**Kick-off: tethered underwater vehicle with a manipulator arm**

University field stations and their student diving clubs need to inspect moorings and intakes and bring up small samples without sending a diver. They want a hand-carried, remotely operated vehicle with lights, a camera and an arm ending in a claw. We plan ten a year. The clubs do their own repairs with hand tools, so the electronics must come out without dismantling the frame.

**Where it works**
- Lakes and chlorinated pools, down to 50 m, IP68.
- It stands on its own base ashore.
- Store crate: 800 × 420 × 400 mm inside, with the tether coiled outside it. Mass in air at most 16 kg.

**Supply**
- The stations' surface unit gives 1,600 W. It holds 48 V at the vehicle by making up the line drop, to 70 V at most. The tether is 60 m long.

**Movement**
- Ahead, astern, sideways, up, down, and turning on the spot.
- 0.4 m/s ahead in still water.
- Unloaded and unpowered it floats level and rises slowly: light by no more than 3 N in fresh water.

**Arm and camera**
- Carries 0.5 kg of submerged weight.
- The claw opens to 80 mm or more, grips with at least 35 N at its tips, and goes from open to shut within 5 s.
- It keeps its grip if power fails.
- It reaches at least 150 mm ahead of everything else on the vehicle.
- The pilot can centre the picture on the claw tips, or look straight ahead.

**Rough handling**
- Recovery by the tether: 400 N in line with it, and 150 N across it as the vehicle leaves the water.
- Somebody will lean on the claw: 150 N downwards.

Please come back with a layout, the main calculations, and a plain list of what still has to be tested.

**Design reasoning**

**What the water and the crew ask for**

At 50 m the pressure is 0.5 MPa. The other hard loads come from people: 400 N on the tether and 150 N on the claw. Half a kilogram in the claw is only 5 N, but it hangs far forward. Ten vehicles a year pay for no moulds, so I plan on laser-cut plate, turned aluminium, sawn bar and printed plastic.

Moving sideways settles the thrusters. Two pushing ahead, one sideways and two vertical would give only one thruster's push sideways, and the sideways one wants the middle of the vehicle, where the housings belong. I use four level thrusters toed in at 45° and two vertical ones. Each takes 0.15 N m at 2,300 rpm, or 36 W on the shaft. An ideal 76 mm disc gives (2 × 1000 × 0.00454 × 36²)^⅓ = 23 N from that; I count on 17 N. Ahead or sideways that makes 4 × 17 × cos 45° = 48 N, and vertically 34 N. Ahead or sideways, two of the level four run in reverse, as both vertical ones do to dive; there the 17 N has still to be measured. At 0.4 m/s the frame's drag is about ½ × 1000 × 1.2 × 0.128 × 0.4² = 12 N, which leaves 36 N for the tether.

The motors run flooded, with coated windings, so no shaft seal is needed. The price is bearings that wear in dirty water.

**Two tubes, one high and one low**

One housing for everything would need the volume of both my tubes, 4.5 litres. At 110 mm diameter that is 470 mm long, more than the 443 mm frame. At the upper tube's 278 mm length it is 143 mm across, and its flanges, at about 175 mm, cut into the floats. So the electronics go in an upper tube, 110 × 278 mm, behind the dome. The power converters go in a lower one, 100 × 234 mm, with its axis 136 mm further down, and shed their heat through its end caps.

Both tubes are 6061 with 4 mm walls, 3 mm at the seal seats. Taking 3 mm everywhere, a long 110 mm tube buckles at about 2 × 69,000/0.89 × (3/107)³ = 3.4 MPa, seven times the working pressure. An 8 mm cap sees 1.24 × 0.5 × (50/8)² = 24 MPa before its holes raise that locally; even tripled, it stays far below the 240 MPa yield.

Hollow printed floats would not survive: a flat 1.2 mm wall 90 mm high would be stressed to over 1,000 MPa. Rigid foam that crushes at 2 MPa carries the pressure instead, and the printed shell is only a skin. Four cores of 1.16 litres at 100 kg/m³ lift 4 × 1.16 × 0.9 = 4.2 kg. A sawn stainless weight low in the frame sets the final trim.

The frame is two 5 mm plates of 5052, with hand slots and skids cut in, joined by four 10 mm bars of 316. Printed shelves carry the floats and level thrusters. Two aluminium saddles hang the upper housing from those shelves, and two laminate cradles, bolted between the bars, carry the lower one.

The skids have long toes. With both ends cut alike they would be flat for only 162 mm, and a 150 N lean on the claw's tips would tip the vehicle forward: 150 N × 0.34 m = 51 N m against 138 N × 0.081 m = 11 N m. So they run on ahead and stay flat to 242 mm before the middle, where 150 N × 0.18 m = 27 N m meets 138 N × 0.242 m = 33 N m. They end 8 mm further on, which leaves the claw its reach. Each toe then takes about 135 N, and its 35 mm root sees 135 × 100/(5 × 35²/6) = 13 MPa.

**Holding on to the tether**

The tether is anchored on the centre line, in the plane of the level thrusters, so its drag does not pitch the vehicle. A printed nylon clamp leads it round a 25 mm radius and out through a trumpet. That plane lies 50 mm below the shelves, so a 400 N pull makes 20 N m. Two plate stays run from the stern saddle to the aft bars, to keep this moment out of the housing's seals.

**An arm that stays still**

A shoulder or wrist joint would need another sealed drive, and the vehicle can already aim. I fix the forearm rigidly and accept that there is no wrist roll.

For 35 N at the tips of two 69 mm jaws, a direct servo needs 2 × 35 × 0.069 = 4.8 N m, and it lets go when power fails. A screw does not. A 210 rpm gearmotor with 0.25 N m turns an M8 stainless screw in a bronze nut. At 24% efficiency the rod gets 2π × 0.25 × 0.24/0.00125 = 300 N, and a thread that inefficient cannot be driven backwards. Each jaw takes half at a 19 mm lever: 150 × 19/69 = 41 N at the tips, before friction in slots and pivots. The 608 bearing takes 300 N against the 340 N I allow, a quarter of its static rating. With the claw wide open, the screw is still 6.5 mm inside the nut. Rubber buffers end the 14 mm stroke, and a current monitor stops the motor.

The forearm is its own pressure can, a 30 mm tube with a 26 mm bore. Leaning on the claw's tips with 150 N gives 150 × 201/1155 = 26 MPa where it leaves the printed block. The block and a turned plug pass the load to an 8 mm laminate bar across the lower housing's cap.

The camera sits on a micro servo in the dome. The claw tips lie 27° below its tilt axis, and it tilts 30° each way.

**Amperes and cables**

Six motors at 6 A and 12 V take 432 W. With 56 W of controls and 95% conversion, the vehicle draws 514 W at 48 V. The 0.96 ohm tether then drops 10 V. At the 1,045 W peak it drops 21 V, so the surface unit gives 69 V and 1,500 W, just inside its limits with the copper at 20 °C. Two 600 W converters each feed three thrusters, and the controls draw from both.

All cables of the upper housing leave through its rear cap. Ten fittings on a 34 mm radius stand 21 mm apart, which leaves room for a box spanner. Their holes are plain and the nuts are inside, so no cable has to twist. Every lead but the tether ends in a plug. The bare tether sinks, so from 2 m behind the clamp it carries a small float on each metre.

**How the pieces are made, and in what order**

PETG prints serve for ducts, shelves, jaws and arm block, with holes and slopes arranged for the layers. Nylon powder prints serve for propellers, the tether clamp and the small carriers. Sealing parts are turned, so that seats and grooves are round. Screws, O-rings, motors, dome, connectors and converters are bought.

Thrusters, tray and claw are built on the bench. Each flange is screwed to its saddle or cradle before it goes into its tube. The upper deck, with shelves and port plate, is lowered onto the lower housing and bars; then come the starboard plate, tether anchor, arm and floats. For service, two screws free the tether bracket and six free the cap. With the plugs parted, cap and tray draw out aft as one.

**Against the brief**

- Size: met, for a crate of 800 × 420 × 400 mm. 637 mm over claw and trumpet, up to 705 mm over the flexible cable loops, the tether's aside; 378 mm over screw heads; 349 mm over cable-tie heads.
- Mass: met by estimate, under 16 kg. I budget 13 kg; with solid prints and all cables it adds up to about 14.1 kg.
- 50 m and IP68: the walls calculate well, and the acrylic dome buckles at about 0.365 × 3,000 × (4/42)² = 9.9 MPa. Lamps and connectors need their makers' rating for 50 m; every housing still needs a pressure test.
- Chlorinated pools: not shown. Tubes, flanges and caps are drawn as bare 6061 with stainless screws; they need anodising, then a soak test.
- Directions of movement: met. 0.4 m/s: to be tested with the tether out.
- Trim: estimated 1.5 N light; to be set in a pool.
- Payload: to be tested. 34 N of vertical thrust should carry it, but the nose drops. 4.9 N × 0.39 m against a righting moment of about 138 N × 0.046 m is 17°. No thruster corrects pitch; if it can't be flown so, the vehicle needs more foam high up and more ballast low down, since a float on the arm would spoil its level trim without a load.
- Opening: met, 91 mm between the tips for 80. Stroke: met, 14 mm at 4.4 mm/s, 3.2 s of the 5. Grip without power: the thread holds, but PETG jaws creep; how far the grip fades has to be measured.
- Grip of 35 N: to be tested, since friction eats into the 41 N. I estimate 21 MPa in the jaws' PETG tongues, which also needs proving.
- Reach: met, 167 mm (150 asked) beyond the skids' toes with the claw wide open, and more when it is shut. Camera view: met.
- Supply: met at 514 W, with 58 V at the surface. Not shown at the peak: a tether 13 K warmer uses up the last volt, so the motors' joint current must be capped.
- Tether and claw loads: to be proof-loaded.
- Access to the electronics: met, though the arm must come off, by two bolts, to reach the front converter.
- Standing ashore: met on level ground, on skids that are flat for 323 mm. The 150 N lean on the claw makes 27 N m about their toes, and the vehicle's weight holds against it with 33 N m, if its centre of gravity lies at the middle, which must be checked.

design.py (build123d, millimetres) builds the pieces and their assembly, and ends with product, the parts list, where each made piece names the folder of its shop programs. Its other words: bodies: what moves as one, the first standing still; joins: how the copies of a body hold; joints: a tree, each at 0 in the pose drawn; stops: copies that meet at the end of a range; loops: pins that close a linkage; couples: gears, screws, belts and cables; cables: drawn only; order: each copy with the way it comes from, and how far; show: about six seconds of the product at work; along: threaded on before the wire is fixed; yearly: how many are made in a year; spec: the ratings, loads, sizes and flows of such a product; drives: what moves each axis; tools: tool points with their payload; balances: it walks, flies, swims or balances. Part 1 of 4:

FILE: design.py
import math
from collections import namedtuple
from functools import cache

from build123d import *

# The claw points to -y and port is +x.

# ---------------------------------------------------------------- standard sizes
CLEAR = {2: 2.4, 2.5: 2.9, 3: 3.4, 4: 4.5, 5: 5.5}  # clearance holes, ISO 273
PITCH = {2: 0.4, 2.5: 0.45, 3: 0.5, 4: 0.7, 5: 0.8, 6: 1, 8: 1.25, 10: 1.5, 14: 1.5}
CAP_HEAD = {2: 3.8, 2.5: 4.5, 3: 5.5, 4: 7, 5: 8.5}  # ISO 4762
KEY = {2: 1.5, 2.5: 2, 3: 2.5, 4: 3, 5: 4}
SINK = 2.24  # head of an ISO 10642 screw over its thread
LOCK_NUT = {3: (5.5, 2.4, 4), 4: (7, 3.2, 5), 5: (8, 4.7, 6.2), 6: (10, 5.2, 7)}  # ISO 10511: flats, hexagon, height
TAPPING = {2.2: (4.2, 1.8, 1.7), 2.9: (5.5, 2.4, 2.3)}  # head, its height, pilot hole
INSERT = {3: 6, 4: 8, 5: 10}  # length of a heat-set insert, whose hole is 1 over its thread
EDGE = 0.5  # chamfer
BREAK = 0.3  # small chamfer
SIDES = (1, -1)
CORNERS = [(1, -1), (-1, -1), (1, 1), (-1, 1)]  # port bow, starboard bow, port quarter, starboard quarter


def polar(r, degrees):
    return r * math.cos(math.radians(degrees)), r * math.sin(math.radians(degrees))


def grid(a, b):
    return [(sx * a / 2, sy * b / 2) for sx in SIDES for sy in SIDES]


# ---------------------------------------------------------------- frame
INSIDE = 180  # from the centre plane to a side plate
PLATE_T = 5
PLATE_HALF = 193
PLATE_H = 346
KNEE_Z = 183  # where the plate's ends start to lean in
SKID_HALF = 118
TOE_END = -250  # the skids run on ahead, so that a lean on the claw does not tip the vehicle
TOE_ROOT = (-133, 37)  # where a toe's upper edge meets the plate's leaning end
BUMPER_AT = (-165, 268)
BUMPER_R = 64
BUMPER_W = 15
BAND = (236, 256)  # the middle band, which carries the shelves
SILL = (43, 65)  # the lower band, which carries the cross bars
WINDOW_Y = (54, 173)
WINDOW_TOP = 326
HAND_SLOT = (80, 37)
ROW_Z = sum(BAND) / 2
ROW_Y = (70, 125, 180)
BAR = 10
BAR_Z = sum(SILL) / 2
BAR_TOP = BAR_Z + BAR / 2
BAR_END_TAP = 14
CRADLE_Y = 112
CRADLE_T = 10
BAR_Y = (CRADLE_Y - (CRADLE_T + BAR) / 2, CRADLE_Y + (CRADLE_T + BAR) / 2)
CRADLE_BOLT_X = 30
CRADLE_FOOT = (90, 46)  # width, and height of its sole
CRADLE_EAR_R = 9
SADDLE_T = 10
SADDLE_WING = (93, 12)  # reach and depth
SADDLE_SCREW_X = 84.5
SADDLE_HORN = 22  # above the tube's axis
SEAT_PLAY = 2  # of a tube, as extruded, in its saddle or cradle; the flanges carry it
WIDE_WASHER = (5.3, 12, 1)
WEIGHT = (56, 40, 10)  # behind the front cradle; sawn to leave the vehicle level and 1.5 N light in fresh water
WEIGHT_X = 12  # of its screws

# ---------------------------------------------------------------- tether anchor: on the centre line, in the plane of the level thrusters
ANCHOR_Y = 188  # the throat of the clamp's trumpet; the sizes below count from there
CLAMP_T = 7.5  # each half
CLAMP_BORE = 6.7  # squeezes the tether by 11%
CLAMP_BEND = 25  # radius of the groove and of the trumpet
CLAMP_WRAP = 135  # the groove leads the tether in from the quarter, round a capstan
CLAMP_RIM = 18  # beyond the groove
CLAMP_FRONT = -44
CLAMP_SCREWS = [(s * CLAMP_BEND, y) for s in SIDES for y in (-14, -35)]
BRACKET_T = 10
BRACKET_W = 68
BRACKET_LEG = (48, 14)  # from the centre plane, width
BRACKET_SEAT = -28  # of the screws that run through the legs
STAY_X = 62  # two stays tie the stern saddle's lugs to the aft cross bars, so that the housing's seal takes none of the tether's moment
STAY_SCREW_Z = (191, 217)
STAY_FOOT = (10, 44, 20)
STAY_FOOT_X = STAY_X - STAY_FOOT[0] / 2
STAY_FOOT_Y = CRADLE_Y + 5
STAY_PIN = (131, BAR_TOP + STAY_FOOT[2] / 2)  # y and z of the screw in the foot
STAY_SLOT = 2  # takes up the frame's height there
SADDLE_LUG = (40, STAY_SCREW_Z[0] - 7)  # inner edge, lower end

# ---------------------------------------------------------------- floats
SHELF_T = 12
SHELF_Z = ROW_Z - SHELF_T / 2
SHELF_PAD = 2  # raised middle that locates the shell
FLOAT_X = (76, 178.5)
FLOAT_Y = 120
FLOAT_L = 140
FLOAT_H = 90
FLOAT_Z = SHELF_Z + SHELF_T
FLOAT_TOP = FLOAT_Z + FLOAT_H
FLOAT_R = (16, 11)  # upright edges, inboard and outboard
FLOAT_TOP_R = 10
FLOAT_WALL = 1.2  # a skin on the rigid core
CORE_PLAY = 0.3
CORE_TOP_R = 8
TIE = (4.8, 1.3)  # strap width and thickness
SMALL_TIE = (2.5, 1.1)
LONG_TIE_X = 118
LAMP_TIE_Y = -160
CROSS_TIE_Y = (-90, 142)
SILL_TIE_Y = -25
LAMP_TIE_JOINT_Z = 274  # those that take a lamp as well are two ties end to end

# ---------------------------------------------------------------- pressure housings
Housing = namedtuple("Housing", "z front rear tube wall seat bore flange flange_t circle mount_r face_ring")  # walls, seats
UPPER = Housing(z=267, front=-154, rear=124, tube=110, wall=4, seat=104, bore=86, flange=142, flange_t=8, circle=130, mount_r=65, face_ring=92)
LOWER = Housing(z=131, front=-CRADLE_Y - CRADLE_T / 2, rear=CRADLE_Y + CRADLE_T / 2, tube=100, wall=4, seat=94, bore=82, flange=122, flange_t=10, circle=106, mount_r=55, face_ring=88)
SADDLE_Y = (UPPER.front + SADDLE_T / 2, UPPER.rear - SADDLE_T / 2)
SPIGOT_L = 20
SPIGOT_PLAY = 0.2
FUNNEL = (1.5, 30)  # land at the spigot's end, and angle of the cone that lifts the tray into the flange's bore
TUBE_RING = (1.5, 0.3)  # width and depth of the two rings round the upper tube
TUBE_RING_Y = (7, 18)
SEAT_L = SPIGOT_L + 2
SEAT_LEAD = (0.7, 2)  # 20 degree lead-in for the O-rings
CORD = 3  # housing O-rings, ISO 3601
GROOVE = (4, 2.4)  # width and depth for a 20% squeeze
GROOVE_AT = (3.5, 11)  # from the flange's shoulder
CAP_T = 8
CAP_PILOT = 3
CAP_SCREWS = 6
CAP_COUNTERBORE = (6, 3.2)
MOUNT_ANGLE = 30  # of the two screws that hold a flange, from straight down
DOME_D = 88
DOME_WALL = 4
DOME_RIM = (106, 4)
RING_BORE = DOME_D + 1
RING_RECESS = DOME_RIM[0] + 0.5
PORT_RING = 34  # fittings in the upper rear cap, 21 apart or more for a slotted box spanner
PORT_COUNT = 10
PORT_INNER_RING = 12.5
PORTS = [polar(PORT_RING, 90 - 360 / PORT_COUNT * (k + 0.5)) for k in range(PORT_COUNT)] + [polar(PORT_INNER_RING, a) for a in (30, 150, 270)]
LOWER_VENT = (0, 31.5)
LINK_SOCKETS = [(s * 13, -26) for s in SIDES]
PORT_THREAD = (10, 20)
PORT_PLAY = 0.2  # the holes are plain: a nut inside draws each fitting onto its seal, and no cable has to turn
PORT_NUT = {10: (14, 5), 14: (18, 5)}  # flats, height
PORT_HEAD = 17
PORT_CUP = (10, 12)  # diameter and depth of the resin round a cable's jacket
PORT_BORE = 6.6
SOCKET_THREAD = (14, 20)
SOCKET_HEAD = (19, 6)  # flats, height
SOCKET_NOSE = 9  # takes the plug's locking sleeve
LINK_PLUG = (19, 32)
CONVERTER = (58.4, 36.8, 12.7)  # DOSA quarter brick
CONVERTER_HOLES = (47.2, 26.2)
CONVERTER_EAR = 3.5
CONVERTER_RISE = 4  # above the axis, clear of the sockets' nuts
CONVERTER_ROWS = 50.8
CONVERTER_PITCH = 3.81
# DOSA pins 1 to 8 as x, y, diameter: clockwise from the pin side, which is how the board's front sees them
CONVERTER_PINS = [(-CONVERTER_ROWS / 2, k * CONVERTER_PITCH, 1) for k in (-2, 0, 2)] + [(CONVERTER_ROWS / 2, k * CONVERTER_PITCH, 1.5 if abs(k) == 2 else 1) for k in (2, 1, 0, -1, -2)]
CONVERTER_PIN_L = 5.6
PIN_PLAY = 0.3
CONVERTER_POST = 12
CARRIER = (62, 42, 1.6)  # the board on each converter's pins
CARRIER_SOCKETS = {"feed": (-17, 0), "rail": (10, 5), "probe": (5.5, 16), "leak": (14, 16)}
BLIND_TAP = 8  # M3 in the caps' inner faces

# ---------------------------------------------------------------- thrusters: z runs from the inlet to the tail, the foot is at +y
THRUSTER_AT = (140, 114)
TOE_IN = 45
FOOT_R = 50
FOOT_Z = 12
FOOT_W = 24
FOOT_HOLES = 15
DUCT_D = 92
THROAT_D = 78
DUCT_L = 40
JOINT_D = 89
OUTLET_D = 85
OUTLET_L = 24
REGISTER = (82, 2)  # diameter and height of the spigot between duct and outlet ring
LUG_X = 48
LUG_D = 8
LUG_T = 3
HUB_D = 33
HUB_T = 5
STRUT_T = 3.6
NOSE_L = 26
NOSE_SCREW_R = 12
NOSE_GRIP = 5.5
NOSE_BOSS = (6, 3)  # stands in a notch of the motor's base
LEAD_R = 12
LEAD_HOLE = 4.6
TAIL_L = 48
PROP_D = 76
PROP_PITCH = 72
PROP_BLADES = 3
PROP_SECTIONS = [(13, 20, 3.4), (20, 29, 2.9), (27, 35, 2.4), (33, 32, 2), (38.5, 22, 1.7)]  # radius, chord, thickness
PROP_EDGE = 0.9
PROP_SKIRT = 19  # how far the hub reaches down over the bell
PROP_WEB = 4
MOTOR_D = 27.9  # 2212 outrunner
MOTOR_H = 25
MOTOR_BASE = (25.6, 3.5)
MOTOR_STATOR = (22, 12)
MOTOR_STUD = (6, 14)
MOTOR_HOLES = [(8, 0), (-8, 0), (0, 9.5), (0, -9.5)]
MOTOR_WINDOW_R = 8.8
PROP_Z = HUB_T + MOTOR_H
THRUST_Z = SHELF_Z - FOOT_R  # the level thrusters' plane
BRACKET_Z = THRUST_Z + CLAMP_T + BRACKET_T / 2

# ---------------------------------------------------------------- arm: z runs forward from the arm bar, y is up
ARM_BAR = (158, 51, 8)
ARM_BOLT_X = 68
ARM_Y = LOWER.front - LOWER.flange_t - CAP_T - ARM_BAR[2]
BLOCK = (54, 51, 53)
BLOCK_SCREWS = (38, 36)
BLOCK_SINK = 9.4
CONE_END = 79
CONE_TIP = 34
FOREARM_D = 30
FOREARM_BORE = 26
FOREARM_WALL = 2.5  # of the tube before it is bored
FOREARM_LEAD = (0.5, 1.5)  # lead-in for the O-rings
FOREARM_MOUTH = 8  # bored wider, so that the O-rings pass the cross holes unharmed
FOREARM_Z = (14, 171)
PLUG_Z = (0, 31)  # the plug stands on the arm bar, and passes the claw's pull and twist to it; the block only steadies the tube
PLUG_SCREW_Z = 19.5
PLUG_SCREW_ANGLE = 35  # of the two screws that clamp the forearm to the plug, from straight down
PLUG_SCREW_HOLE = 4.2
BUTTON_ROOM = (8.5, 2.5)  # diameter and depth for an M4 button head
ROOT_SCREWS = [polar(10, a) for a in (90, 180, 270)]  # through the arm bar into the plug
PLUG_RING_Z = 25.5
PLUG_NOTCH = (8, 15)  # width and depth: the lead turns to port in here
PLUG_CUP = (14, 6)
RESIN_POOL = 3  # in that cup; it seals the cores and beds the motor's socket
CLAW_LEAD = 4
PLUG_HOLE = CLAW_LEAD + 2
MOTOR_SOCKET = (5.9, 4.5, 6)  # JST PH, 2 poles
MOTOR_PLUG = (4.8, 3.4, 6.5)
MOTOR_SOCKET_Z = PLUG_Z[1] - PLUG_CUP[1] + 2
MOTOR_SOCKET_FLOOR = 1.5
SMALL_CORD = 2
SMALL_GROOVE = (2.7, 22.8)  # width and root diameter
COLLAR_D = 72
COLLAR_Z = (163, 177)
COLLAR_HUB = (42, 5)  # diameter and height
HEAD_D = 64
HEAD_END = 200
HEAD_BOLT_Y = 25.5
DRIVE_FLANGE_D = 38
DRIVE_DOWEL_R = 15.5
DRIVE_RING_Z = 157
DRIVE_SCREW_Z = 167  # two button screws, under the collar, clamp the forearm to the drive
DRIVE_SCREW_TAP = 6.5
DRIVE_SCREW_HOLE = 3.2
DRIVE_SCREW_ROOM = (6.4, 2.2)  # width and height of the collar's pockets over their heads
DRIVE_LAND = (FOREARM_BORE + 2 * FOREARM_LEAD[0] - 0.15, 7.5)  # fills the forearm's mouth under them, as the plug's does
DOWEL = (3, 6)
DOWEL_SEAT = DOWEL[0] - 0.03
GEARMOTOR = (25, 52)
GEARMOTOR_Z = 93
GEARMOTOR_HOLES = 17
GEARMOTOR_TAG = (8, 3)  # from the axis, length
GEARMOTOR_SHAFT = (4, 3.5, 12.5)  # diameter, over the flat, length
MOTOR_PLATE = (23, 11, 12)  # diameter, thickness, bore; its face backs the bearing's outer ring
MOTOR_SLOT = (6, 4)  # takes the heads of the gearmotor's screws
MOTOR_RECESS = (18, 0.5)  # clears the bearing's shield
LOCK_SCREW = (2.5, 4, 4.7)  # thread, length, and the hole in plate and housing that its head keys together
LOCK_SEAT_R = 10.2
LOCK_ANGLES = (45, 225)
MOTOR_LOCK_Z = GEARMOTOR_Z + 5
MOTOR_PLATE_PLAY = 0.06
GEARMOTOR_SCREW_HOLE = 3.2
SET_SCREW_WAY = 3.2
SCREW_HUB = (11, 8)
SCREW_D = 8
SCREW_END = 135.5  # stays clear of the nut's last threads when the claw is shut on its buffer
SET_SCREW_Z = GEARMOTOR_Z + 8
BEARING = (8, 22, 7)  # 608: a quarter of its static rating of 1,370 N is more than the 300 N on the rod
BEARING_SEAT = BEARING[1]  # H7
BEARING_Z = GEARMOTOR_Z + MOTOR_PLATE[1]
E_CLIP = (6, 12, 0.7)  # DIN 6799: groove, outside, thickness; it takes the opening thrust
CLIP_GROOVE = E_CLIP[2] + 0.05
CHAMBER = (14, 164)  # the nut's guide bore and its end
NUT_D = CHAMBER[0] - 0.2
NUT_L = 33
NUT_TAP = 23.5
NUT_DRILL = NUT_TAP + 2
KEYWAY = (3.2, 1.7, 19)  # width, depth, length; a dowel in it keeps the nut from turning
KEY_Z = 146
BUFFER = (12, 2)  # one at each end of the stroke keeps the motor's run-on from jamming the screw
ROD_D = 6
ROD_GUIDE = ROD_D + 0.1
ROD_LEAD = (0.35, 1)  # lead-in for the seal's lip
ROD_THREAD = 4
ROD_STUD = 7
ROD_END = 193.5  # in the clevis's socket, where a screw from the front holds it
ROD_TAP = 9
ROD_SEAL = (12, 4, 5)  # diameter, height, length of its groove
SEAL_LEAD = (0.3, 0.8)
ROD_TRAVEL = (-1.6, 12.4)
NUT_Z = CHAMBER[1] - BUFFER[1] - ROD_TRAVEL[1] - NUT_L
ROD_Z = NUT_Z + NUT_L
PIVOT = (19, 211)
PIN_Z = 208
JAW_T = 18
JAW_PLAY = 0.3
JAW_HUB_R = 9
BLADE_T = 6.6
TONGUE_T = 8.6  # the blade jaw's tongue carries as much as the fork jaw's two, and lies between them
TONGUE_BLEND = 3  # into the gripping face
FORK_START = 46  # from the pivot
BLADE_RIM = (2, 58)  # width and end of the rib along the blade's outer edge
JAW_FACE = [(-15, 67), (-7.5, 38), (-11, 7)]  # the arc that grips
PAD = (10, 2)  # ribbed rubber strip let into that face
PAD_Y = (17, 45)
PAD_PROUD = 0.6
PAD_RIB = 3.5
LUG_W = 11
LUG_TOP = 19
CLEVIS_W = 12
CLEVIS_H = 30
CLEVIS_Z = 184
CLEVIS_BACK = 17
CLEVIS_WEB = 3.5  # between the rod's end and its screw's washer
CLEVIS_TAIL = (7, 4)  # width and length of two tails, which keep 7.6 of the clevis in its guide when the claw is wide open
CLEVIS_SIDE_SCREW = (12, PIN_Z - 4)  # y and z; it ties the upper cheek's layers
SIDE_SCREW_ROOM = (2.4, 5.4, 1.4)  # reach, width and depth of the notch that its head enters when the claw is shut on its buffer
CLEVIS_PLAY = (0.6, 0.8)
CLEVIS_LEAD = 0.8
CLEVIS_PIN = (4, 7, 3, 7)  # shoulder screw: shoulder, head, its height, length of the M3 thread

# ---------------------------------------------------------------- lamps and connectors
LAMP_HEAD = (17, 6)
LAMP_BODY = (13, 28)
UPPER_LAMP = (FLOAT_X[0] - LAMP_BODY[0] / 2, -188, 305)
LOWER_LAMP = (55, -145, BAR_TOP + LAMP_BODY[0] / 2)
CONNECTOR = (13, 70)
SILL_CONNECTOR = (-45, SILL[1] - 1)  # y and z of those that lie against the side plates
BAR_CONNECTOR_X = (148, 123)  # those on the aft cross bars
BAR_CONNECTOR_Y = 100
SMALL_CONNECTOR_X = 98  # the claw's to port and the lamps' to starboard
TETHER_D = 7.5  # two thin-wall ETFE cores of 2.55 side by side, the pair in their gusset, 0.3 of aramid braid and 0.9 of polyurethane

# ---------------------------------------------------------------- electronics; heights are from the upper housing's axis
STANDOFF_L = 30
STANDOFFS = [(s * x, z) for s in SIDES for x, z in ((20.5, -3), (14, 19.5))]  # between the fittings' nuts
TRAY_T = 2
TRAY_W = 72
TRAY_END_W = 51
TRAY_Z = -14
TRAY_TOP = TRAY_Z + TRAY_T
TRAY_Y = (-132, UPPER.rear + UPPER.flange_t - CAP_PILOT - STANDOFF_L)
TRAY_TAB = (16, 24.5)  # width and top of the two rear tabs
TRAY_SLOT = (19, 18)  # the speed controllers' leads come up here
TRAY_SLOT_AT = (23, 11)
SLOT_TRIM = (0.8, 1.2)  # wall and flange of the rubber trim in those slots
TRAY_LIP_TOP = 4
TRAY_LIP_HOLES = [(17, -2), (-17, -2)]
ESC = (18, 48, 13)
ESC_ROWS = (55, -34)
ESC_PITCH = 20
ESC_AT = [(x, y) for y in ESC_ROWS for x in (ESC_PITCH, -ESC_PITCH, 0)]
ESC_TIE_SLOT = (ESC_PITCH - ESC[0], 12)  # each controller is tied to the tray through these
ESC_TIE_SLOTS = [((k - 1.5) * ESC_PITCH, y) for y in ESC_ROWS for k in range(4)]
ESC_TIE_SHIFT = 3  # neighbours' ties pass each other
BUS = (68, 66, 1.6)  # the distribution board
BUS_Y = 54
BUS_HOLES = (34, 58)
BUS_POST = 6
BUS_Z = TRAY_TOP + BUS_POST
BUS_SOCKETS = {"tether": (0, 23.5), "control": (-6, -27), "modem": (7, -28), "leak": (-27, -28.5), "fan": (27, -28.5)}
BUS_PAIRS = {"feed": (28, 18), "rail": (12, 4.5), "probe": (27, 28.5)}  # to port; the starboard ones mirror them
BUS_OUTLETS = [(x, -16) for x in (15.5, 22.5, 29.5)]  # likewise, for the speed controllers
BOARD = (56, 65, 1.6)  # Raspberry Pi HAT outline
BOARD_R = 3
BOARD_HOLES = (49, 58)
BOARD_Y = -32.5
BOARD_POSTS = (6, 12)
COMPUTER_Z = TRAY_TOP + BOARD_POSTS[0]
ETHERNET_X = 17.8  # Raspberry Pi 4: the jack is on the header's side
USB_X = (-1, -19)
BOARD_Z = COMPUTER_Z + BOARD[2] + BOARD_POSTS[1]
SOCKETS = {"supply": (-13, 26), "thrusters": (8, 26), "claw": (-23.5, 7), "lamps": (-23.5, -3), "depth": (-23.5, -14), "leak": (-3, -28.5), "servo": (-13, -28.5)}  # on the control board
LEAK_PROBE = (5, 180, 1)  # a strip along the floor of each tube
IMU = (24, 14, 8)
IMU_Y = -116  # 100 and more from the thrusters' supply leads
FAN = (30, 10)  # blows over the processor, and drives the air along the water-cooled tube and back past the controllers
FAN_HOLES = (24, 3.2)  # pitch, diameter
FAN_BORE = 27.6
FAN_HUB = 16
FAN_STRUT = (3.4, 1.8)
FAN_AT = (8, 9)  # y and z of its outlet
FAN_BRACKET_T = 5
FAN_FOOT = (22, 5.7, 13)  # width, height, length
FAN_FOOT_SCREWS = [(s * 7, FAN_AT[0] + 3) for s in SIDES]
PROCESSOR = (4, 3, (15, 15, 2.4))  # x, y, size
HEAT_SINK = (14, 14, 6)
MODEM = (42, 40, 12)
MODEM_Y = -98
CLINCH_NUT = (6.3, 1.5, 4.2, 0.9)  # M2.5 and M3: body, its height, shank, its length
BULKHEAD = (UPPER.bore - 0.8, 3)
BULKHEAD_RIM = (3, 24)  # its runners rest in the front flange's bore and carry that end of the tray
RUNNER_LEAD = (1.5, 2.6)  # at both ends
RUNNER_GAP = 50  # at the sides, for the camera's cradle and the servo's screws
RUNNER_NOTCH = (10, 5)  # straddles the leak probe and its lead
SERVO_WALL = 8
TILT_Y = -154
TILT_RANGE = (-30, 30)
SERVO_CASE = (22.8, 12.2, 22.7)  # micro servo
SERVO_EARS = (8.6, -19.2)
SERVO_TOP = 6.8
SPLINE = (4.8, 10.8, 13)  # diameter, from, to
HORN = (7, 4, 13, 1.5)  # hub, width and length of the arm, thickness
HORN_TOP = SPLINE[2] + HORN[3]
HORN_PLAY = 0.4
CRADLE_PLATE = (36, 2.5, 18)  # size, thickness, distance from the tilt axis
CRADLE_HUB = (SPLINE[2], 17)
CAMERA = (32, 1.6, 28)  # board, thickness, hole spacing
CAMERA_Z = CRADLE_PLATE[2] + CRADLE_PLATE[1] + 3

ON_FLOOR = (Align.CENTER, Align.CENTER, Align.MIN)
HANGING = (Align.CENTER, Align.CENTER, Align.MAX)


def rounded(*corners):
    """A polygon from corners (x, y) or (x, y, radius)."""
    points = [c[:2] for c in corners]
    if sum(a[0] * b[1] - a[1] * b[0] for a, b in zip(points, points[1:] + points[:1])) < 0:
        points.reverse()
    with BuildSketch() as shape:
        Polygon(*points, align=None)
        for x, y, radius in (c for c in corners if len(c) == 3):
            fillet(shape.vertices().sort_by_distance((x, y, 0))[0], radius)
    return shape.sketch


def section(*corners):
    """Half the section of a round piece, from corners (r, z)."""
    return Plane.XZ * rounded(*corners)


# ================================================================ frame
def side_plate_face():
    low, high = BAND
    inner, outer = WINDOW_Y
    with BuildSketch() as bumper_slot:
        with Locations(BUMPER_AT):
            Circle(BUMPER_R - BUMPER_W)
        split(bisect_by=Plane.YZ.offset(-PLATE_HALF), keep=Keep.BOTTOM)
        fillet(bumper_slot.vertices().group_by(Axis.X)[-1], 5)
    with BuildSketch() as plate:
        add(rounded((-PLATE_HALF, PLATE_H, 30), (PLATE_HALF, PLATE_H, 22), (PLATE_HALF, KNEE_Z, 60), (SKID_HALF, 0, 55), (TOE_END, 0, 8), (TOE_END, 14, 5), (*TOE_ROOT, 30), (-PLATE_HALF, KNEE_Z, 40)))
        with Locations(BUMPER_AT):
            Circle(BUMPER_R)
        fillet([plate.vertices().sort_by_distance((-PLATE_HALF, BUMPER_AT[1] + s * BUMPER_R * 0.9, 0))[0] for s in SIDES], 14)
        add(bumper_slot.sketch, mode=Mode.SUBTRACT)
        for s in SIDES:
            add(rounded((s * (inner - 2), high, 10), (s * outer, high, 10), (s * outer, WINDOW_TOP, 10 if s > 0 else 17), (s * (inner + 2), WINDOW_TOP, 10)), mode=Mode.SUBTRACT)
            add(rounded((s * 27, low, 10), (s * outer, low, 8), (s * outer, KNEE_Z + 4, 45), (s * 132, 90, 10)), mode=Mode.SUBTRACT)
        add(rounded((0, 204, 12), (100, SILL[1], 7), (-100, SILL[1], 7)), mode=Mode.SUBTRACT)
        add(rounded((112, SILL[0], 7), (87, 18, 30), (-87, 18, 30), (-112, SILL[0], 7)), mode=Mode.SUBTRACT)
        with Locations((0, WINDOW_TOP - HAND_SLOT[1] / 2)):
            RectangleRounded(*HAND_SLOT, 14, mode=Mode.SUBTRACT)
    return plate.sketch


PLATE_HOLES = [(s * y, ROW_Z) for s in SIDES for y in ROW_Y] + [(s * y, BAR_Z) for s in SIDES for y in BAR_Y]
PLATE_FOOT_HOLES = [(y, ROW_Z + z) for y, z in grid(FOOT_HOLES, FOOT_HOLES)]


def make_side_plate():
    with BuildPart() as plate:
        extrude(side_plate_face(), PLATE_T, dir=(0, 0, 1))
        with Locations(*PLATE_HOLES, (0, ROW_Z)):
            Hole(CLEAR[5] / 2)
        with Locations(*PLATE_FOOT_HOLES):
            Hole(CLEAR[3] / 2)
    return plate.part


def make_cross_bar():
    with BuildPart() as bar:
        Box(2 * INSIDE, BAR, BAR)
        for s in SIDES:
            with Locations(Plane((s * INSIDE, 0, 0), z_dir=(s, 0, 0))):
                Hole(5 / 2, BAR_END_TAP)
            with Locations(Plane((s * CRADLE_BOLT_X, 0, 0), z_dir=(0, 1, 0))):
                Cylinder(CLEAR[4] / 2, BAR, mode=Mode.SUBTRACT)
            with Locations((s * WEIGHT_X, 0), (s * STAY_FOOT_X, 0)):
                Hole(CLEAR[5] / 2)
    return bar.part


WEIGHT_HOLE_Y = BAR / 2 - EDGE - WEIGHT[1] / 2  # its end stands clear of the cradle
WEIGHT_HOLES = [(s * WEIGHT_X, WEIGHT_HOLE_Y) for s in SIDES]


def make_trim_weight():
    with BuildPart() as weight:
        Box(*WEIGHT, align=ON_FLOOR)
        with Locations(*WEIGHT_HOLES):
            Hole(5 / 2)
    return weight.part


def make_stay_foot():
    with BuildPart() as foot:
        Box(*STAY_FOOT, align=ON_FLOOR)
        with Locations(*[(0, y - STAY_FOOT_Y) for y in BAR_Y]):
            Cylinder(5 / 2, BAR_END_TAP, align=ON_FLOOR, mode=Mode.SUBTRACT)
        with Locations(Plane((0, STAY_PIN[0] - STAY_FOOT_Y, STAY_FOOT[2] / 2), z_dir=(1, 0, 0))):
            Hole(5 / 2)
    return foot.part


def make_anchor_stay():
    """x runs aft and y up; it passes behind the cradle's ear and inboard of the quarter thruster's jet."""
    (y, z), top, sole = STAY_PIN, STAY_SCREW_Z[1] + 8, BAR_TOP + 1
    with BuildPart() as stay:
        with BuildSketch():
            add(rounded((SADDLE_Y[1] - 9, top, 5), (SADDLE_Y[1] + 9, top, 5), (y + 10, 150, 60), (y + 8, sole, 5), (y - 8, sole, 5), (SADDLE_Y[1], 146, 30), (SADDLE_Y[1] - 9, 176, 30)))
            with Locations(*[(SADDLE_Y[1], height) for height in STAY_SCREW_Z]):
                Circle(CLEAR[5] / 2, mode=Mode.SUBTRACT)
            with Locations((y, z)):
                SlotCenterToCenter(STAY_SLOT, CLEAR[5], rotation=90, mode=Mode.SUBTRACT)
        extrude(amount=PLATE_T)
    return stay.part


def make_tether_clamp():
    """One half; the groove forks, so that the same piece turned over is the other."""
    r, bend = CLAMP_BORE / 2, CLAMP_BEND
    mouth, (wing, entry) = r + bend, polar(bend + CLAMP_RIM, 180 + CLAMP_WRAP)
    with BuildPart() as clamp:
        extrude(rounded((0, bend), (bend, bend), (bend, 0, 6), (bend + wing, entry, 4), (bend + wing + CLAMP_FRONT - entry, CLAMP_FRONT, 8), (0, CLAMP_FRONT)), CLAMP_T)
        revolve(rounded((0, 1), (CLAMP_T - 1, 1), (mouth + 1, bend - 3), (mouth + 1, bend, 0.8), (0, bend)), Axis.Y.reverse(), 90)
        with BuildSketch():
            Rectangle(mouth, bend, align=Align.MIN)
            with Locations((mouth, 0)):
                Circle(bend, mode=Mode.SUBTRACT)
        revolve(axis=Axis.Y, mode=Mode.SUBTRACT)
        with BuildSketch(Plane.XZ):
            Circle(r)
        revolve(axis=Axis((bend, 0, 0), (0, 0, 1)), revolution_arc=CLAMP_WRAP + 5, mode=Mode.SUBTRACT)
        with Locations(Plane(Vector(bend, 0) + polar(bend, 180 + CLAMP_WRAP), z_dir=polar(1, CLAMP_WRAP - 90))):
            Cone(r - 1, r + 3, 6, mode=Mode.SUBTRACT)  # eases the way in
        mirror(about=Plane.YZ)
        with Locations(*CLAMP_SCREWS):
            Hole(CLEAR[5] / 2)
    return clamp.part


BRACKET_FOOT = UPPER.rear - ANCHOR_Y


def make_tether_bracket():
    x, width = BRACKET_LEG
    half = [(x - width / 2, CLAMP_FRONT, 4), (x - width / 2, BRACKET_FOOT), (x + width / 2, BRACKET_FOOT), (x + width / 2, BRACKET_SEAT, 2), (BRACKET_W / 2, BRACKET_SEAT, 4), (BRACKET_W / 2, 0, 8)]
    with BuildPart() as bracket:
        extrude(rounded(*half, *[(-a, *rest) for a, *rest in reversed(half)]), BRACKET_T)
        with Locations(*CLAMP_SCREWS):
            Hole(5 / 2)
        with Locations(*[Plane((s * x, BRACKET_SEAT, BRACKET_T / 2), z_dir=(0, 1, 0)) for s in SIDES]):
            Hole(CLEAR[5] / 2)
    return bracket.part


def mount_holes(housing):
    return [polar(housing.mount_r, 270 + s * MOUNT_ANGLE) for s in SIDES]


SADDLE_LUGS = [(s * BRACKET_LEG[0], BRACKET_Z - UPPER.z) for s in SIDES]


def saddle_face(lugs):
    reach, depth = SADDLE_WING
    top, inner, end = SHELF_Z - UPPER.z, SADDLE_LUG[0], SADDLE_LUG[1] - UPPER.z
    with BuildSketch() as saddle:
        Circle(UPPER.flange / 2)
        add(rounded((-reach, top), (reach, top), (reach, top - depth, 3), (-reach, top - depth, 3)))
        for s in SIDES if lugs else ():
            add(rounded((s * inner, top), (s * STAY_X, top), (s * STAY_X, end, 2), (s * inner, end, 8)))
        fillet([v for v in saddle.vertices() if end + 9 < v.Y < top - 1 and inner - 1 < abs(v.X) < UPPER.flange / 2], 2.5 if lugs else 8)
        Circle((UPPER.tube + SEAT_PLAY) / 2, mode=Mode.SUBTRACT)
        with Locations((0, SADDLE_HORN)):
            Rectangle(UPPER.flange, UPPER.flange, align=(Align.CENTER, Align.MIN), mode=Mode.SUBTRACT)
        fillet(saddle.vertices().group_by(Axis.Y)[-1], 3)
    return saddle.sketch


def make_saddle(lugs=()):
    with BuildPart() as saddle:
        extrude(saddle_face(lugs), SADDLE_T, dir=(0, 0, 1))
        with Locations(*mount_holes(UPPER)):
            Hole(CLEAR[4] / 2)
        with Locations(*[Plane((s * SADDLE_SCREW_X, SHELF_Z - UPPER.z, SADDLE_T / 2), z_dir=(0, 1, 0)) for s in SIDES]):
            Hole(5 / 2, SADDLE_WING[1])
        for lug in lugs:
            with Locations(lug):
                Hole(5 / 2)
    return saddle.part


STAY_SEATS = [Plane((s * STAY_X, z - UPPER.z, SADDLE_T / 2), z_dir=(s, 0, 0)) for s in SIDES for z in STAY_SCREW_Z]


def make_stern_saddle():  # its lugs carry the tether bracket and the stays
    with BuildPart() as saddle:
        add(make_saddle(SADDLE_LUGS))
        with Locations(*STAY_SEATS):
            Hole(5 / 2, BAR_END_TAP)
    return saddle.part


CRADLE_FOOT_HOLES = [(s * CRADLE_BOLT_X, BAR_Z - LOWER.z) for s in SIDES]
ARM_BOLTS = [(s * ARM_BOLT_X, 0) for s in SIDES]


def cradle_face():
    half, sole = CRADLE_FOOT[0] / 2, CRADLE_FOOT[1] - LOWER.z
    with BuildSketch() as cradle:
        Circle(LOWER.flange / 2)
        SlotCenterToCenter(2 * ARM_BOLT_X, 2 * CRADLE_EAR_R)
        add(rounded((-half, 0), (half, 0), (half, sole, 5), (-half, sole, 5)))
        fillet([v for v in cradle.vertices() if abs(math.hypot(v.X, v.Y) - LOWER.flange / 2) < 0.01], 6)
        Circle((LOWER.tube + SEAT_PLAY) / 2, mode=Mode.SUBTRACT)
    return cradle.sketch


def make_cradle():
    with BuildPart() as cradle:
        extrude(cradle_face(), CRADLE_T, dir=(0, 0, 1))
        with Locations(*mount_holes(LOWER), *CRADLE_FOOT_HOLES):
            Hole(CLEAR[4] / 2)
        with Locations(*ARM_BOLTS):
            Hole(CLEAR[5] / 2)
    return cradle.part


# ================================================================ floats; x counts from the centre plane, y from the float's middle
def float_plan(inset=0, outboard=FLOAT_X[1], outboard_r=FLOAT_R[1]):
    x0, x1, y = FLOAT_X[0] + inset, outboard - inset, FLOAT_L / 2 - inset
    r0, r1 = FLOAT_R[0] - inset, outboard_r - inset
    return rounded((x0, -y, r0), (x1, -y, r1), (x1, y, r1), (x0, y, r0))


def make_float_shell():
    with BuildPart() as room:
        extrude(float_plan(FLOAT_WALL), FLOAT_H - FLOAT_WALL)
        fillet(room.edges().group_by(Axis.Z)[-1], FLOAT_TOP_R - FLOAT_WALL)
    with BuildPart() as shell:
        extrude(float_plan(), FLOAT_H)
        fillet(shell.edges().group_by(Axis.Z)[-1], FLOAT_TOP_R)
        add(room.part, mode=Mode.SUBTRACT)
    return shell.part


CORE_H = FLOAT_H - FLOAT_WALL - SHELF_PAD - CORE_PLAY


def make_float_core():  # rigid closed-cell PVC foam
    with BuildPart() as core:
        extrude(float_plan(FLOAT_WALL + CORE_PLAY), CORE_H)
        fillet(core.edges().group_by(Axis.Z)[-1], CORE_TOP_R)
    return core.part


FOOT_GRIP = 7  # of the shelf under a thruster screw
SADDLE_GRIP = 6.6
WASHER = {3: (3.2, 7, 0.5), 5: (5.3, 10, 1)}  # ISO 7089
SPRING_WASHER = (5.6, 9.2, 1.2)  # DIN 127 B, M5, pressed flat


def make_shelf(hand):
    """hand 1: port bow and starboard quarter; -1: the other two."""
    top = SHELF_T + SHELF_PAD
    with BuildPart() as shelf:
        extrude(float_plan(outboard=INSIDE, outboard_r=4), SHELF_T)
        extrude(float_plan(FLOAT_WALL + CORE_PLAY), top)
        with Locations(*[Plane((INSIDE, hand * (FLOAT_Y - y), SHELF_T / 2), z_dir=(1, 0, 0)) for y in ROW_Y]):
            Hole((5 + 1) / 2, INSERT[5] + 3)
        with Locations(Location((THRUSTER_AT[0], hand * (FLOAT_Y - THRUSTER_AT[1]), top), TOE_IN)):
            with GridLocations(FOOT_HOLES, FOOT_HOLES, 2, 2):
                CounterBoreHole(CLEAR[3] / 2, 3.2, top - FOOT_GRIP)
        with Locations(*[(SADDLE_SCREW_X, hand * (FLOAT_Y - abs(y)), top) for y in SADDLE_Y]):
            CounterBoreHole(CLEAR[5] / 2, 5.4, top - SADDLE_GRIP)
    return shelf.part


def make_left_shelf():
    return make_shelf(1)


def make_right_shelf():
    return make_shelf(-1)


# ================================================================ pressure housings
def make_tube(housing, rings=()):
    length, outer, seat = housing.rear - housing.front, housing.tube / 2, housing.seat / 2
    bore, mouth = outer - housing.wall, seat + SEAT_LEAD[0]
    with BuildPart() as tube:
        revolve(section((outer, 0), (outer, length), (mouth, length), (seat, length - SEAT_LEAD[1]), (seat, length - SEAT_L), (bore, length - SEAT_L - 1),
                        (bore, SEAT_L + 1), (seat, SEAT_L), (seat, SEAT_LEAD[1]), (mouth, 0)), Axis.Z)
        for y in rings:
            with BuildSketch(Plane.XZ):
                with Locations((outer, y - housing.front)):
                    Rectangle(2 * TUBE_RING[1], TUBE_RING[0])
            revolve(axis=Axis.Z, mode=Mode.SUBTRACT)
    return tube.part


def make_upper_tube():
    return make_tube(UPPER, TUBE_RING_Y)


def make_lower_tube():
    return make_tube(LOWER)


def cap_screw_holes(housing):
    return [polar(housing.circle / 2, 90 + 360 / CAP_SCREWS * k) for k in range(CAP_SCREWS)]


def funnel_of(housing):
    """Radius at the mouth and length of the cone in a flange's spigot."""
    mouth = (housing.seat - SPIGOT_PLAY) / 2 - FUNNEL[0]
    return mouth, (mouth - housing.bore / 2) / math.tan(math.radians(FUNNEL[1]))


def make_flange(housing):
    t, rim, bore, spigot = housing.flange_t, housing.flange / 2, housing.bore / 2, (housing.seat - SPIGOT_PLAY) / 2
    end, root, (mouth, cone) = t + SPIGOT_L, housing.seat / 2 - GROOVE[1], funnel_of(housing)
    with BuildPart() as flange:
        revolve(section((bore + EDGE, 0), (rim - EDGE, 0), (rim, EDGE), (rim, t - EDGE), (rim - EDGE, t), (spigot, t), (spigot, end - 1), (spigot - 1, end),
                        (mouth, end), (bore, end - cone), (bore, EDGE)), Axis.Z)
        for z in GROOVE_AT:
            revolve(section((root, t + z), (rim, t + z), (rim, t + z + GROOVE[0]), (root, t + z + GROOVE[0])), Axis.Z, mode=Mode.SUBTRACT)
        with BuildSketch():
            Circle(housing.face_ring / 2 + GROOVE[0])
            Circle(housing.face_ring / 2, mode=Mode.SUBTRACT)
        extrude(amount=GROOVE[1], mode=Mode.SUBTRACT)
        with Locations(*cap_screw_holes(housing)):
            Hole(3 / 2)
        with Locations(*mount_holes(housing)):
            Hole(4 / 2)
    return flange.part


def make_upper_flange():
    return make_flange(UPPER)


def make_lower_flange():
    return make_flange(LOWER)


def make_dome_ring():
    rim, bore, recess = UPPER.flange / 2, RING_BORE / 2, RING_RECESS / 2
    with BuildPart() as ring:
        revolve(section((recess + EDGE, 0), (rim - EDGE, 0), (rim, EDGE), (rim, CAP_T - EDGE), (rim - EDGE, CAP_T), (bore + EDGE, CAP_T), (bore, CAP_T - EDGE),
                        (bore, DOME_RIM[1]), (recess, DOME_RIM[1]), (recess, EDGE)), Axis.Z)
        with Locations(*[(x, y, CAP_T) for x, y in cap_screw_holes(UPPER)]):
            CounterBoreHole(CLEAR[3] / 2, CAP_COUNTERBORE[0] / 2, CAP_COUNTERBORE[1])
    return ring.part


def make_cap(housing, ports, blind):
    rim, pilot = housing.flange / 2, (housing.bore - SPIGOT_PLAY) / 2
    with BuildPart() as cap:
        revolve(section((0, -CAP_PILOT), (pilot - EDGE, -CAP_PILOT), (pilot, EDGE - CAP_PILOT), (pilot, 0), (rim - EDGE, 0), (rim, EDGE),
                        (rim, CAP_T - EDGE), (rim - EDGE, CAP_T), (0, CAP_T)), Axis.Z)
        with Locations(*[(x, y, CAP_T) for x, y in cap_screw_holes(housing)]):
            CounterBoreHole(CLEAR[3] / 2, CAP_COUNTERBORE[0] / 2, CAP_COUNTERBORE[1])
        for d, points in ports.items():
            with Locations(*points):
                Hole((d + PORT_PLAY) / 2)
        with Locations(*[(x, y, -CAP_PILOT) for x, y in blind]):
            Cylinder(3 / 2, BLIND_TAP, align=ON_FLOOR, mode=Mode.SUBTRACT)
    return cap.part


UPPER_CAP_PORTS = {PORT_THREAD[0]: PORTS}  # M10 penetrators
LOWER_CAP_PORTS = {PORT_THREAD[0]: [LOWER_VENT], SOCKET_THREAD[0]: LINK_SOCKETS}  # an M10 vent and two M14 bulkhead sockets
CONVERTER_SCREWS = [(x, y + CONVERTER_RISE) for x, y in grid(*CONVERTER_HOLES)]


def make_upper_rear_cap():
    return make_cap(UPPER, UPPER_CAP_PORTS, STANDOFFS)


def make_lower_front_cap():
    return make_cap(LOWER, {}, CONVERTER_SCREWS)


def make_lower_rear_cap():
    return make_cap(LOWER, LOWER_CAP_PORTS, CONVERTER_SCREWS)


# ================================================================ thrusters
NOSE_SCREWS = [polar(NOSE_SCREW_R, a) for a in (45, 225)]
LEAD_AT = polar(LEAD_R, 135)
LUGS = [(s * LUG_X, 0) for s in SIDES]


def make_duct():
    outer, throat, register = DUCT_D / 2, THROAT_D / 2, REGISTER[0] / 2
    with BuildPart() as duct:
        with BuildSketch(Plane.XZ):
            with BuildLine():
                Line((outer - 3.5, 0), (outer - 1, 0))
                ThreePointArc((outer - 1, 0), (outer - 0.25, 1.9), (outer, 4))
                ThreePointArc((outer, 4), (outer - 0.4, 22), (JOINT_D / 2, DUCT_L))
                Polyline((JOINT_D / 2, DUCT_L), (register, DUCT_L), (register, DUCT_L + REGISTER[1]), (throat, DUCT_L + REGISTER[1]), (throat, 12))
                TangentArc((throat, 12), (outer - 3.5, 0), tangent=(0, -1))  # bell mouth
            make_face()
        revolve(axis=Axis.Z)
        Cylinder(HUB_D / 2, HUB_T, align=ON_FLOOR)
        with Locations(*[(x, y, HUB_T) for x, y in NOSE_SCREWS]):
            Cylinder(NOSE_BOSS[0] / 2, NOSE_BOSS[1], align=ON_FLOOR)
        for k in range(3):
            with BuildSketch(Plane.YZ.rotated((0, 0, 120 * k))):
                Polygon((HUB_D / 2 - 1, 0), (outer - 2, 0), (outer - 2, 11), (throat, 11), (HUB_D / 2 - 1, HUB_T), align=None)
            extrude(amount=STRUT_T / 2, both=True)
        with BuildSketch(Plane.XZ.offset(-FOOT_R)):
            with Locations((0, FOOT_Z)):
                Rectangle(FOOT_W, 2 * FOOT_Z)
        extrude(amount=FOOT_R - outer + 4.5)
        for x, y in LUGS:
            with BuildSketch(Plane.XY.offset(DUCT_L)):
                with Locations((x - math.copysign(2, x), y)):
                    SlotCenterToCenter(4, LUG_D)
                Circle(register + 1, mode=Mode.SUBTRACT)
            extrude(amount=-8)
            with Locations((x, y, DUCT_L - 8)):
                Cone(0.5, LUG_D / 2, 5, align=HANGING)
            with Locations((x, y, DUCT_L)):
                Hole(TAPPING[2.9][2] / 2, 8)
        with Locations(Plane((0, FOOT_R, FOOT_Z), x_dir=(1, 0, 0), z_dir=(0, 1, 0))):
            Hole((5 + 1) / 2, INSERT[4] + 0.5)
            with GridLocations(FOOT_HOLES, FOOT_HOLES, 2, 2):
                Hole((3 + 1) / 2, INSERT[3] + 0.5)
        for holes, d in ((MOTOR_HOLES, CLEAR[3]), ([(0, 0)], 6.5), (NOSE_SCREWS, TAPPING[2.9][2]), ([LEAD_AT], LEAD_HOLE)):
            with Locations(*holes):
                Hole(d / 2)
    return duct.part


def make_outlet_ring():
    throat, rebate, hub = THROAT_D / 2, REGISTER[0] / 2 + 0.2, HUB_D / 2
    with BuildPart() as ring:
        with BuildSketch(Plane.XZ):
            with BuildLine():
                Polyline((OUTLET_D / 2 - 0.6, OUTLET_L), (throat + 1, OUTLET_L), (throat, 10), (throat, REGISTER[1] + 2.6), (rebate, REGISTER[1] + 0.3), (rebate, 0), (JOINT_D / 2, 0))
                ThreePointArc((JOINT_D / 2, 0), (JOINT_D / 2 - 1, OUTLET_L / 2), (OUTLET_D / 2 - 0.6, OUTLET_L))
            make_face()
            with BuildLine():  # tail cone, hollow over the propeller nut
                Polyline((0, TAIL_L), (0, 12), (7, 5), (7, 0), (hub, 0), (hub, 18))
                TangentArc((hub, 18), (1.5, TAIL_L), tangent=(0, 1))
                Line((1.5, TAIL_L), (0, TAIL_L))
            make_face()
        revolve(axis=Axis.Z)
        for k in range(3):
            with BuildSketch(Plane.YZ.rotated((0, 0, 180 + 120 * k))):
                Polygon((hub - 2, 0), (throat - 3, 0), (throat + 1.5, 4.6), (throat + 1.5, OUTLET_L), (throat, OUTLET_L), (hub - 2, OUTLET_L + 2), align=None)
            extrude(amount=STRUT_T / 2, both=True)
        with BuildSketch():
            with Locations(*[(x - math.copysign(2, x), y) for x, y in LUGS]):
                SlotCenterToCenter(4, LUG_D)
            Circle(rebate + 1, mode=Mode.SUBTRACT)
            with Locations(*LUGS):
                Circle(3.2 / 2, mode=Mode.SUBTRACT)
        extrude(amount=LUG_T)
    return ring.part


def make_nose():
    hub = HUB_D / 2
    with BuildPart() as nose:
        with BuildSketch(Plane.XZ):
            with BuildLine():
                Polyline((0, -NOSE_L), (0, 0), (hub, 0), (hub, -6))
                EllipticalCenterArc((0, -6), hub, NOSE_L - 6, start_angle=270, arc_size=90)
            make_face()
        revolve(axis=Axis.Z)
        with Locations(*MOTOR_HOLES):
            Hole(3.2, 3.4)  # room for the motor screws' heads
        with Locations(*NOSE_SCREWS):
            Hole(3.2 / 2)
        with Locations(*[(x, y, -NOSE_GRIP) for x, y in NOSE_SCREWS]):
            Cylinder(3, NOSE_L, align=HANGING, mode=Mode.SUBTRACT)
        with Locations(LEAD_AT):
            Hole(LEAD_HOLE / 2)
    return nose.part


def make_propeller(hand):
    """z = 0 is the motor's seat; hand 1 is right-handed."""
    with BuildPart() as blade:
        for r, chord, thickness in PROP_SECTIONS:
            slope = hand * math.degrees(math.atan(PROP_PITCH / (2 * math.pi * r)))
            with BuildSketch(Plane((r, 0, -8), x_dir=(0, *polar(1, slope)), z_dir=(1, 0, 0))):
                with BuildLine():  # the same either way round, so that it thrusts astern too
                    ThreePointArc((chord / 2, PROP_EDGE / 2), (0, thickness / 2), (-chord / 2, PROP_EDGE / 2))
                    Line((-chord / 2, PROP_EDGE / 2), (-chord / 2, -PROP_EDGE / 2))
                    ThreePointArc((-chord / 2, -PROP_EDGE / 2), (0, -thickness / 2), (chord / 2, -PROP_EDGE / 2))
                    Line((chord / 2, -PROP_EDGE / 2), (chord / 2, PROP_EDGE / 2))
                make_face()
        loft()
        Cylinder(PROP_D / 2, PROP_D, mode=Mode.INTERSECT)
    with BuildPart() as propeller:
        with PolarLocations(0, PROP_BLADES, 90):
            add(blade.part)
        with Locations((0, 0, -PROP_SKIRT)):
            Cylinder(HUB_D / 2, DUCT_L - 1.5 - PROP_Z + PROP_SKIRT, align=ON_FLOOR)
        Cylinder(MOTOR_D / 2 + 0.3, PROP_SKIRT, align=HANGING, mode=Mode.SUBTRACT)
        with PolarLocations(MOTOR_WINDOW_R, 3, 30):
            Cylinder(2, 2.4, align=HANGING)  # pegs that the bell's spokes drive
        with Locations((0, 0, PROP_WEB)):
            Cylinder(9, PROP_SKIRT, align=ON_FLOOR, mode=Mode.SUBTRACT)
        Hole(MOTOR_STUD[0] / 2 + 0.1)
    return propeller.part


def make_right_propeller():
    return make_propeller(1)


def make_left_propeller():
    return make_propeller(-1)

# ================================================================ arm and claw
def make_arm_bar():
    with BuildPart() as bar:
        with BuildSketch():
            RectangleRounded(*ARM_BAR[:2], 2)
        extrude(amount=-ARM_BAR[2])
        with Locations(*ARM_BOLTS):
            Hole(CLEAR[5] / 2)
        with Locations(*[Plane((x, y, -ARM_BAR[2]), z_dir=(0, 0, -1)) for x, y in grid(*BLOCK_SCREWS)]):
            CounterSinkHole(CLEAR[4] / 2, BLOCK_SINK / 2, counter_sink_angle=90)
        with Locations(*[Plane((x, y, -ARM_BAR[2]), z_dir=(0, 0, -1)) for x, y in ROOT_SCREWS]):
            CounterBoreHole(CLEAR[4] / 2, BUTTON_ROOM[0] / 2, BUTTON_ROOM[1])
    return bar.part


PLUG_SEATS = [Plane((*polar(FOREARM_D / 2, a), PLUG_SCREW_Z), z_dir=(*polar(1, a), 0)) for a in (270 + s * PLUG_SCREW_ANGLE for s in SIDES)]


def make_arm_block():
    with BuildPart() as block:
        with BuildSketch():
            RectangleRounded(*BLOCK[:2], 3)
        extrude(amount=BLOCK[2])
        with BuildSketch(Plane.XY.offset(BLOCK[2])):
            RectangleRounded(*BLOCK[:2], 3)
        with BuildSketch(Plane.XY.offset(CONE_END)):
            RectangleRounded(CONE_TIP, CONE_TIP, CONE_TIP / 2 - EDGE)
        loft(ruled=True)  # the square blends into the round
        socket, way = FOREARM_D / 2 + 0.15, BUTTON_ROOM[0] / 2
        revolve(section((0, 0), (socket + EDGE, 0), (socket, EDGE), (socket, CONE_END - EDGE), (socket + EDGE, CONE_END), (0, CONE_END)), Axis.Z, mode=Mode.SUBTRACT)
        Box(BLOCK[0], CLAW_LEAD + 1, 10, align=(Align.MIN, Align.CENTER, Align.MIN), mode=Mode.SUBTRACT)  # the lead's way out
        with Locations(*grid(*BLOCK_SCREWS)):
            Cylinder((4 + 1) / 2, INSERT[4] + 2, align=ON_FLOOR, mode=Mode.SUBTRACT)
        for seat in PLUG_SEATS:  # the plug screws' heads pass through teardrop holes, and seat on the tube
            with BuildSketch(Plane(seat.offset(-FOREARM_WALL).origin, x_dir=(0, 0, 1), z_dir=seat.z_dir)):
                Circle(way)
                Polygon((0, 0), polar(way, -45), (way * math.sqrt(2), 0), polar(way, 45), align=None)
            extrude(amount=BLOCK[1] / 2, mode=Mode.SUBTRACT)
    return block.part


def make_forearm():
    (z0, z1), outer, seat = FOREARM_Z, FOREARM_D / 2, FOREARM_BORE / 2
    mouth, lead = seat + FOREARM_LEAD[0], FOREARM_MOUTH + FOREARM_LEAD[1]
    with BuildPart() as tube:
        revolve(section((mouth, z0), (outer - BREAK, z0), (outer, z0 + BREAK), (outer, z1 - BREAK), (outer - BREAK, z1), (mouth, z1),
                        (mouth, z1 - FOREARM_MOUTH), (seat, z1 - lead), (seat, z0 + lead), (mouth, z0 + FOREARM_MOUTH)), Axis.Z)
        with Locations(*PLUG_SEATS):
            Hole(PLUG_SCREW_HOLE / 2, outer)
        with Locations(Plane((0, 0, DRIVE_SCREW_Z), z_dir=(1, 0, 0))):
            Hole(DRIVE_SCREW_HOLE / 2)
    return tube.part


ARM_SPIGOT = FOREARM_BORE - 0.15
PLUG_TAP = 10.2  # from the forearm's skin, and from the arm bar


def plug_notch():
    with BuildSketch() as notch:
        with Locations((FOREARM_D / 4, 0)):
            SlotCenterToCenter(FOREARM_D / 2, PLUG_NOTCH[0])
    return notch.sketch


def make_forearm_plug():
    (z0, z1), rim, spigot, root, lead = PLUG_Z, FOREARM_D / 2, ARM_SPIGOT / 2, SMALL_GROOVE[1] / 2, PLUG_HOLE / 2
    cup, floor, groove = PLUG_CUP[0] / 2, z1 - PLUG_CUP[1], PLUG_RING_Z + SMALL_GROOVE[0]
    land, step = DRIVE_LAND[0] / 2, FOREARM_Z[0] + DRIVE_LAND[1]
    with BuildPart() as plug:
        revolve(section((lead, z0), (rim - BREAK, z0), (rim, z0 + BREAK), (rim, FOREARM_Z[0]), (land, FOREARM_Z[0]), (land, step), (spigot, step + EDGE), (spigot, PLUG_RING_Z), (root, PLUG_RING_Z), (root, groove),
                        (spigot, groove), (spigot, z1 - EDGE), (spigot - EDGE, z1), (cup, z1), (cup, floor), (lead, floor)), Axis.Z)
        extrude(plug_notch(), PLUG_NOTCH[1], mode=Mode.SUBTRACT)
        with Locations(*PLUG_SEATS):
            Hole(4 / 2, PLUG_TAP)
        with Locations(*ROOT_SCREWS):
            Cylinder(4 / 2, PLUG_TAP, align=ON_FLOOR, mode=Mode.SUBTRACT)
    return plug.part


DRIVE_DOWEL_DEPTH = 3
LOCK_SEATS = [Plane((*polar(LOCK_SEAT_R, a), MOTOR_LOCK_Z), z_dir=(*polar(1, a), 0)) for a in LOCK_ANGLES]


def make_drive_housing():
    z0, z1, shoulder = GEARMOTOR_Z, COLLAR_Z[1], BEARING_Z + BEARING[2]
    rim, spigot, root, groove = DRIVE_FLANGE_D / 2, ARM_SPIGOT / 2, SMALL_GROOVE[1] / 2, DRIVE_RING_Z + SMALL_GROOVE[0]
    mouth, seat, chamber, guide, seal = MOTOR_PLATE[0] / 2, BEARING_SEAT / 2, CHAMBER[0] / 2, ROD_GUIDE / 2, ROD_SEAL[0] / 2
    land, step = DRIVE_LAND[0] / 2, FOREARM_Z[1] - DRIVE_LAND[1]
    with BuildPart() as housing:
        revolve(section((mouth + BREAK, z0), (spigot - BREAK, z0), (spigot, z0 + BREAK), (spigot, DRIVE_RING_Z), (root, DRIVE_RING_Z), (root, groove), (spigot, groove),
                        (spigot, step), (land, step + EDGE), (land, FOREARM_Z[1]),
                        (rim, FOREARM_Z[1]), (rim, z1 - EDGE), (rim - EDGE, z1), (seal + SEAL_LEAD[0], z1), (seal, z1 - SEAL_LEAD[1]), (seal, z1 - ROD_SEAL[2]), (guide, z1 - ROD_SEAL[2]), (guide, CHAMBER[1]),
                        (chamber, CHAMBER[1]), (chamber, shoulder), (seat, shoulder), (seat, BEARING_Z + BREAK), (seat + BREAK, BEARING_Z), (mouth, BEARING_Z), (mouth, z0 + BREAK)), Axis.Z)
        with Locations(*LOCK_SEATS):
            Cylinder(LOCK_SCREW[2] / 2, spigot, align=ON_FLOOR, mode=Mode.SUBTRACT)
        with Locations(*[Plane((s * land, 0, DRIVE_SCREW_Z), z_dir=(s, 0, 0)) for s in SIDES]):
            Hole(3 / 2, DRIVE_SCREW_TAP)
        with Locations(Plane((0, spigot, KEY_Z), z_dir=(0, 1, 0))):
            Hole(DOWEL_SEAT / 2, spigot)
        with Locations((DRIVE_DOWEL_R, 0, z1)):
            Hole(DOWEL_SEAT / 2, DRIVE_DOWEL_DEPTH)
    return housing.part


GEARMOTOR_SCREWS = [(s * GEARMOTOR_HOLES / 2, 0) for s in SIDES]


def make_motor_plate():
    d, t, bore = MOTOR_PLATE
    with BuildPart() as plate:
        with Locations((0, 0, GEARMOTOR_Z)):
            Cylinder((d - MOTOR_PLATE_PLAY) / 2, t, align=ON_FLOOR)
        chamfer(plate.edges().filter_by(GeomType.CIRCLE).group_by(Axis.Z)[-1], BREAK)
        with Locations((0, 0, GEARMOTOR_Z)):
            Hole(bore / 2)
            with Locations(*GEARMOTOR_SCREWS):
                Hole(GEARMOTOR_SCREW_HOLE / 2)
        with Locations((0, 0, BEARING_Z)):
            Box(d, *MOTOR_SLOT, align=HANGING, mode=Mode.SUBTRACT)
            Hole(MOTOR_RECESS[0] / 2, MOTOR_RECESS[1])
        with Locations(*LOCK_SEATS):
            Hole(LOCK_SCREW[0] / 2, LOCK_SEAT_R)
            Cylinder(LOCK_SCREW[2] / 2, d / 2, align=ON_FLOOR, mode=Mode.SUBTRACT)
        with Locations(Plane((0, d / 2, SET_SCREW_Z), z_dir=(0, 1, 0))):
            Hole(SET_SCREW_WAY / 2, d / 2)  # the way to the hub's set screw
    return plate.part


SCREW_BORE = (GEARMOTOR_SHAFT[0] + 0.02, 11)
SCREW_TIP = 0.8
SCREW_RELIEF = (6.2, 2.5)
SCREW_LAND = 2  # from the bearing to the thread's relief
SCREW_START = BEARING_Z + BEARING[2] + SCREW_LAND + SCREW_RELIEF[1]


def make_lead_screw():  # M8
    hub, r, z0, journal = SCREW_HUB[0] / 2, SCREW_D / 2, BEARING_Z - SCREW_HUB[1], BEARING_Z + BEARING[2]
    relief, start, groove, land = SCREW_RELIEF[0] / 2, SCREW_START, E_CLIP[0] / 2, journal + SCREW_LAND
    with BuildPart() as screw:
        revolve(section((0, z0), (hub, z0), (hub, BEARING_Z - BREAK), (hub - BREAK, BEARING_Z), (r, BEARING_Z), (r, journal), (groove, journal), (groove, journal + CLIP_GROOVE),
                        (r, journal + CLIP_GROOVE), (r, land), (relief, land), (relief, start), (r, start), (r, SCREW_END - SCREW_TIP), (r - SCREW_TIP, SCREW_END), (0, SCREW_END)), Axis.Z)
        with Locations((0, 0, z0)):
            Cylinder(SCREW_BORE[0] / 2, SCREW_BORE[1], align=ON_FLOOR, mode=Mode.SUBTRACT)
        with Locations(Plane((0, hub, SET_SCREW_Z), z_dir=(0, 1, 0))):
            Hole(3 / 2, hub)
    return screw.part
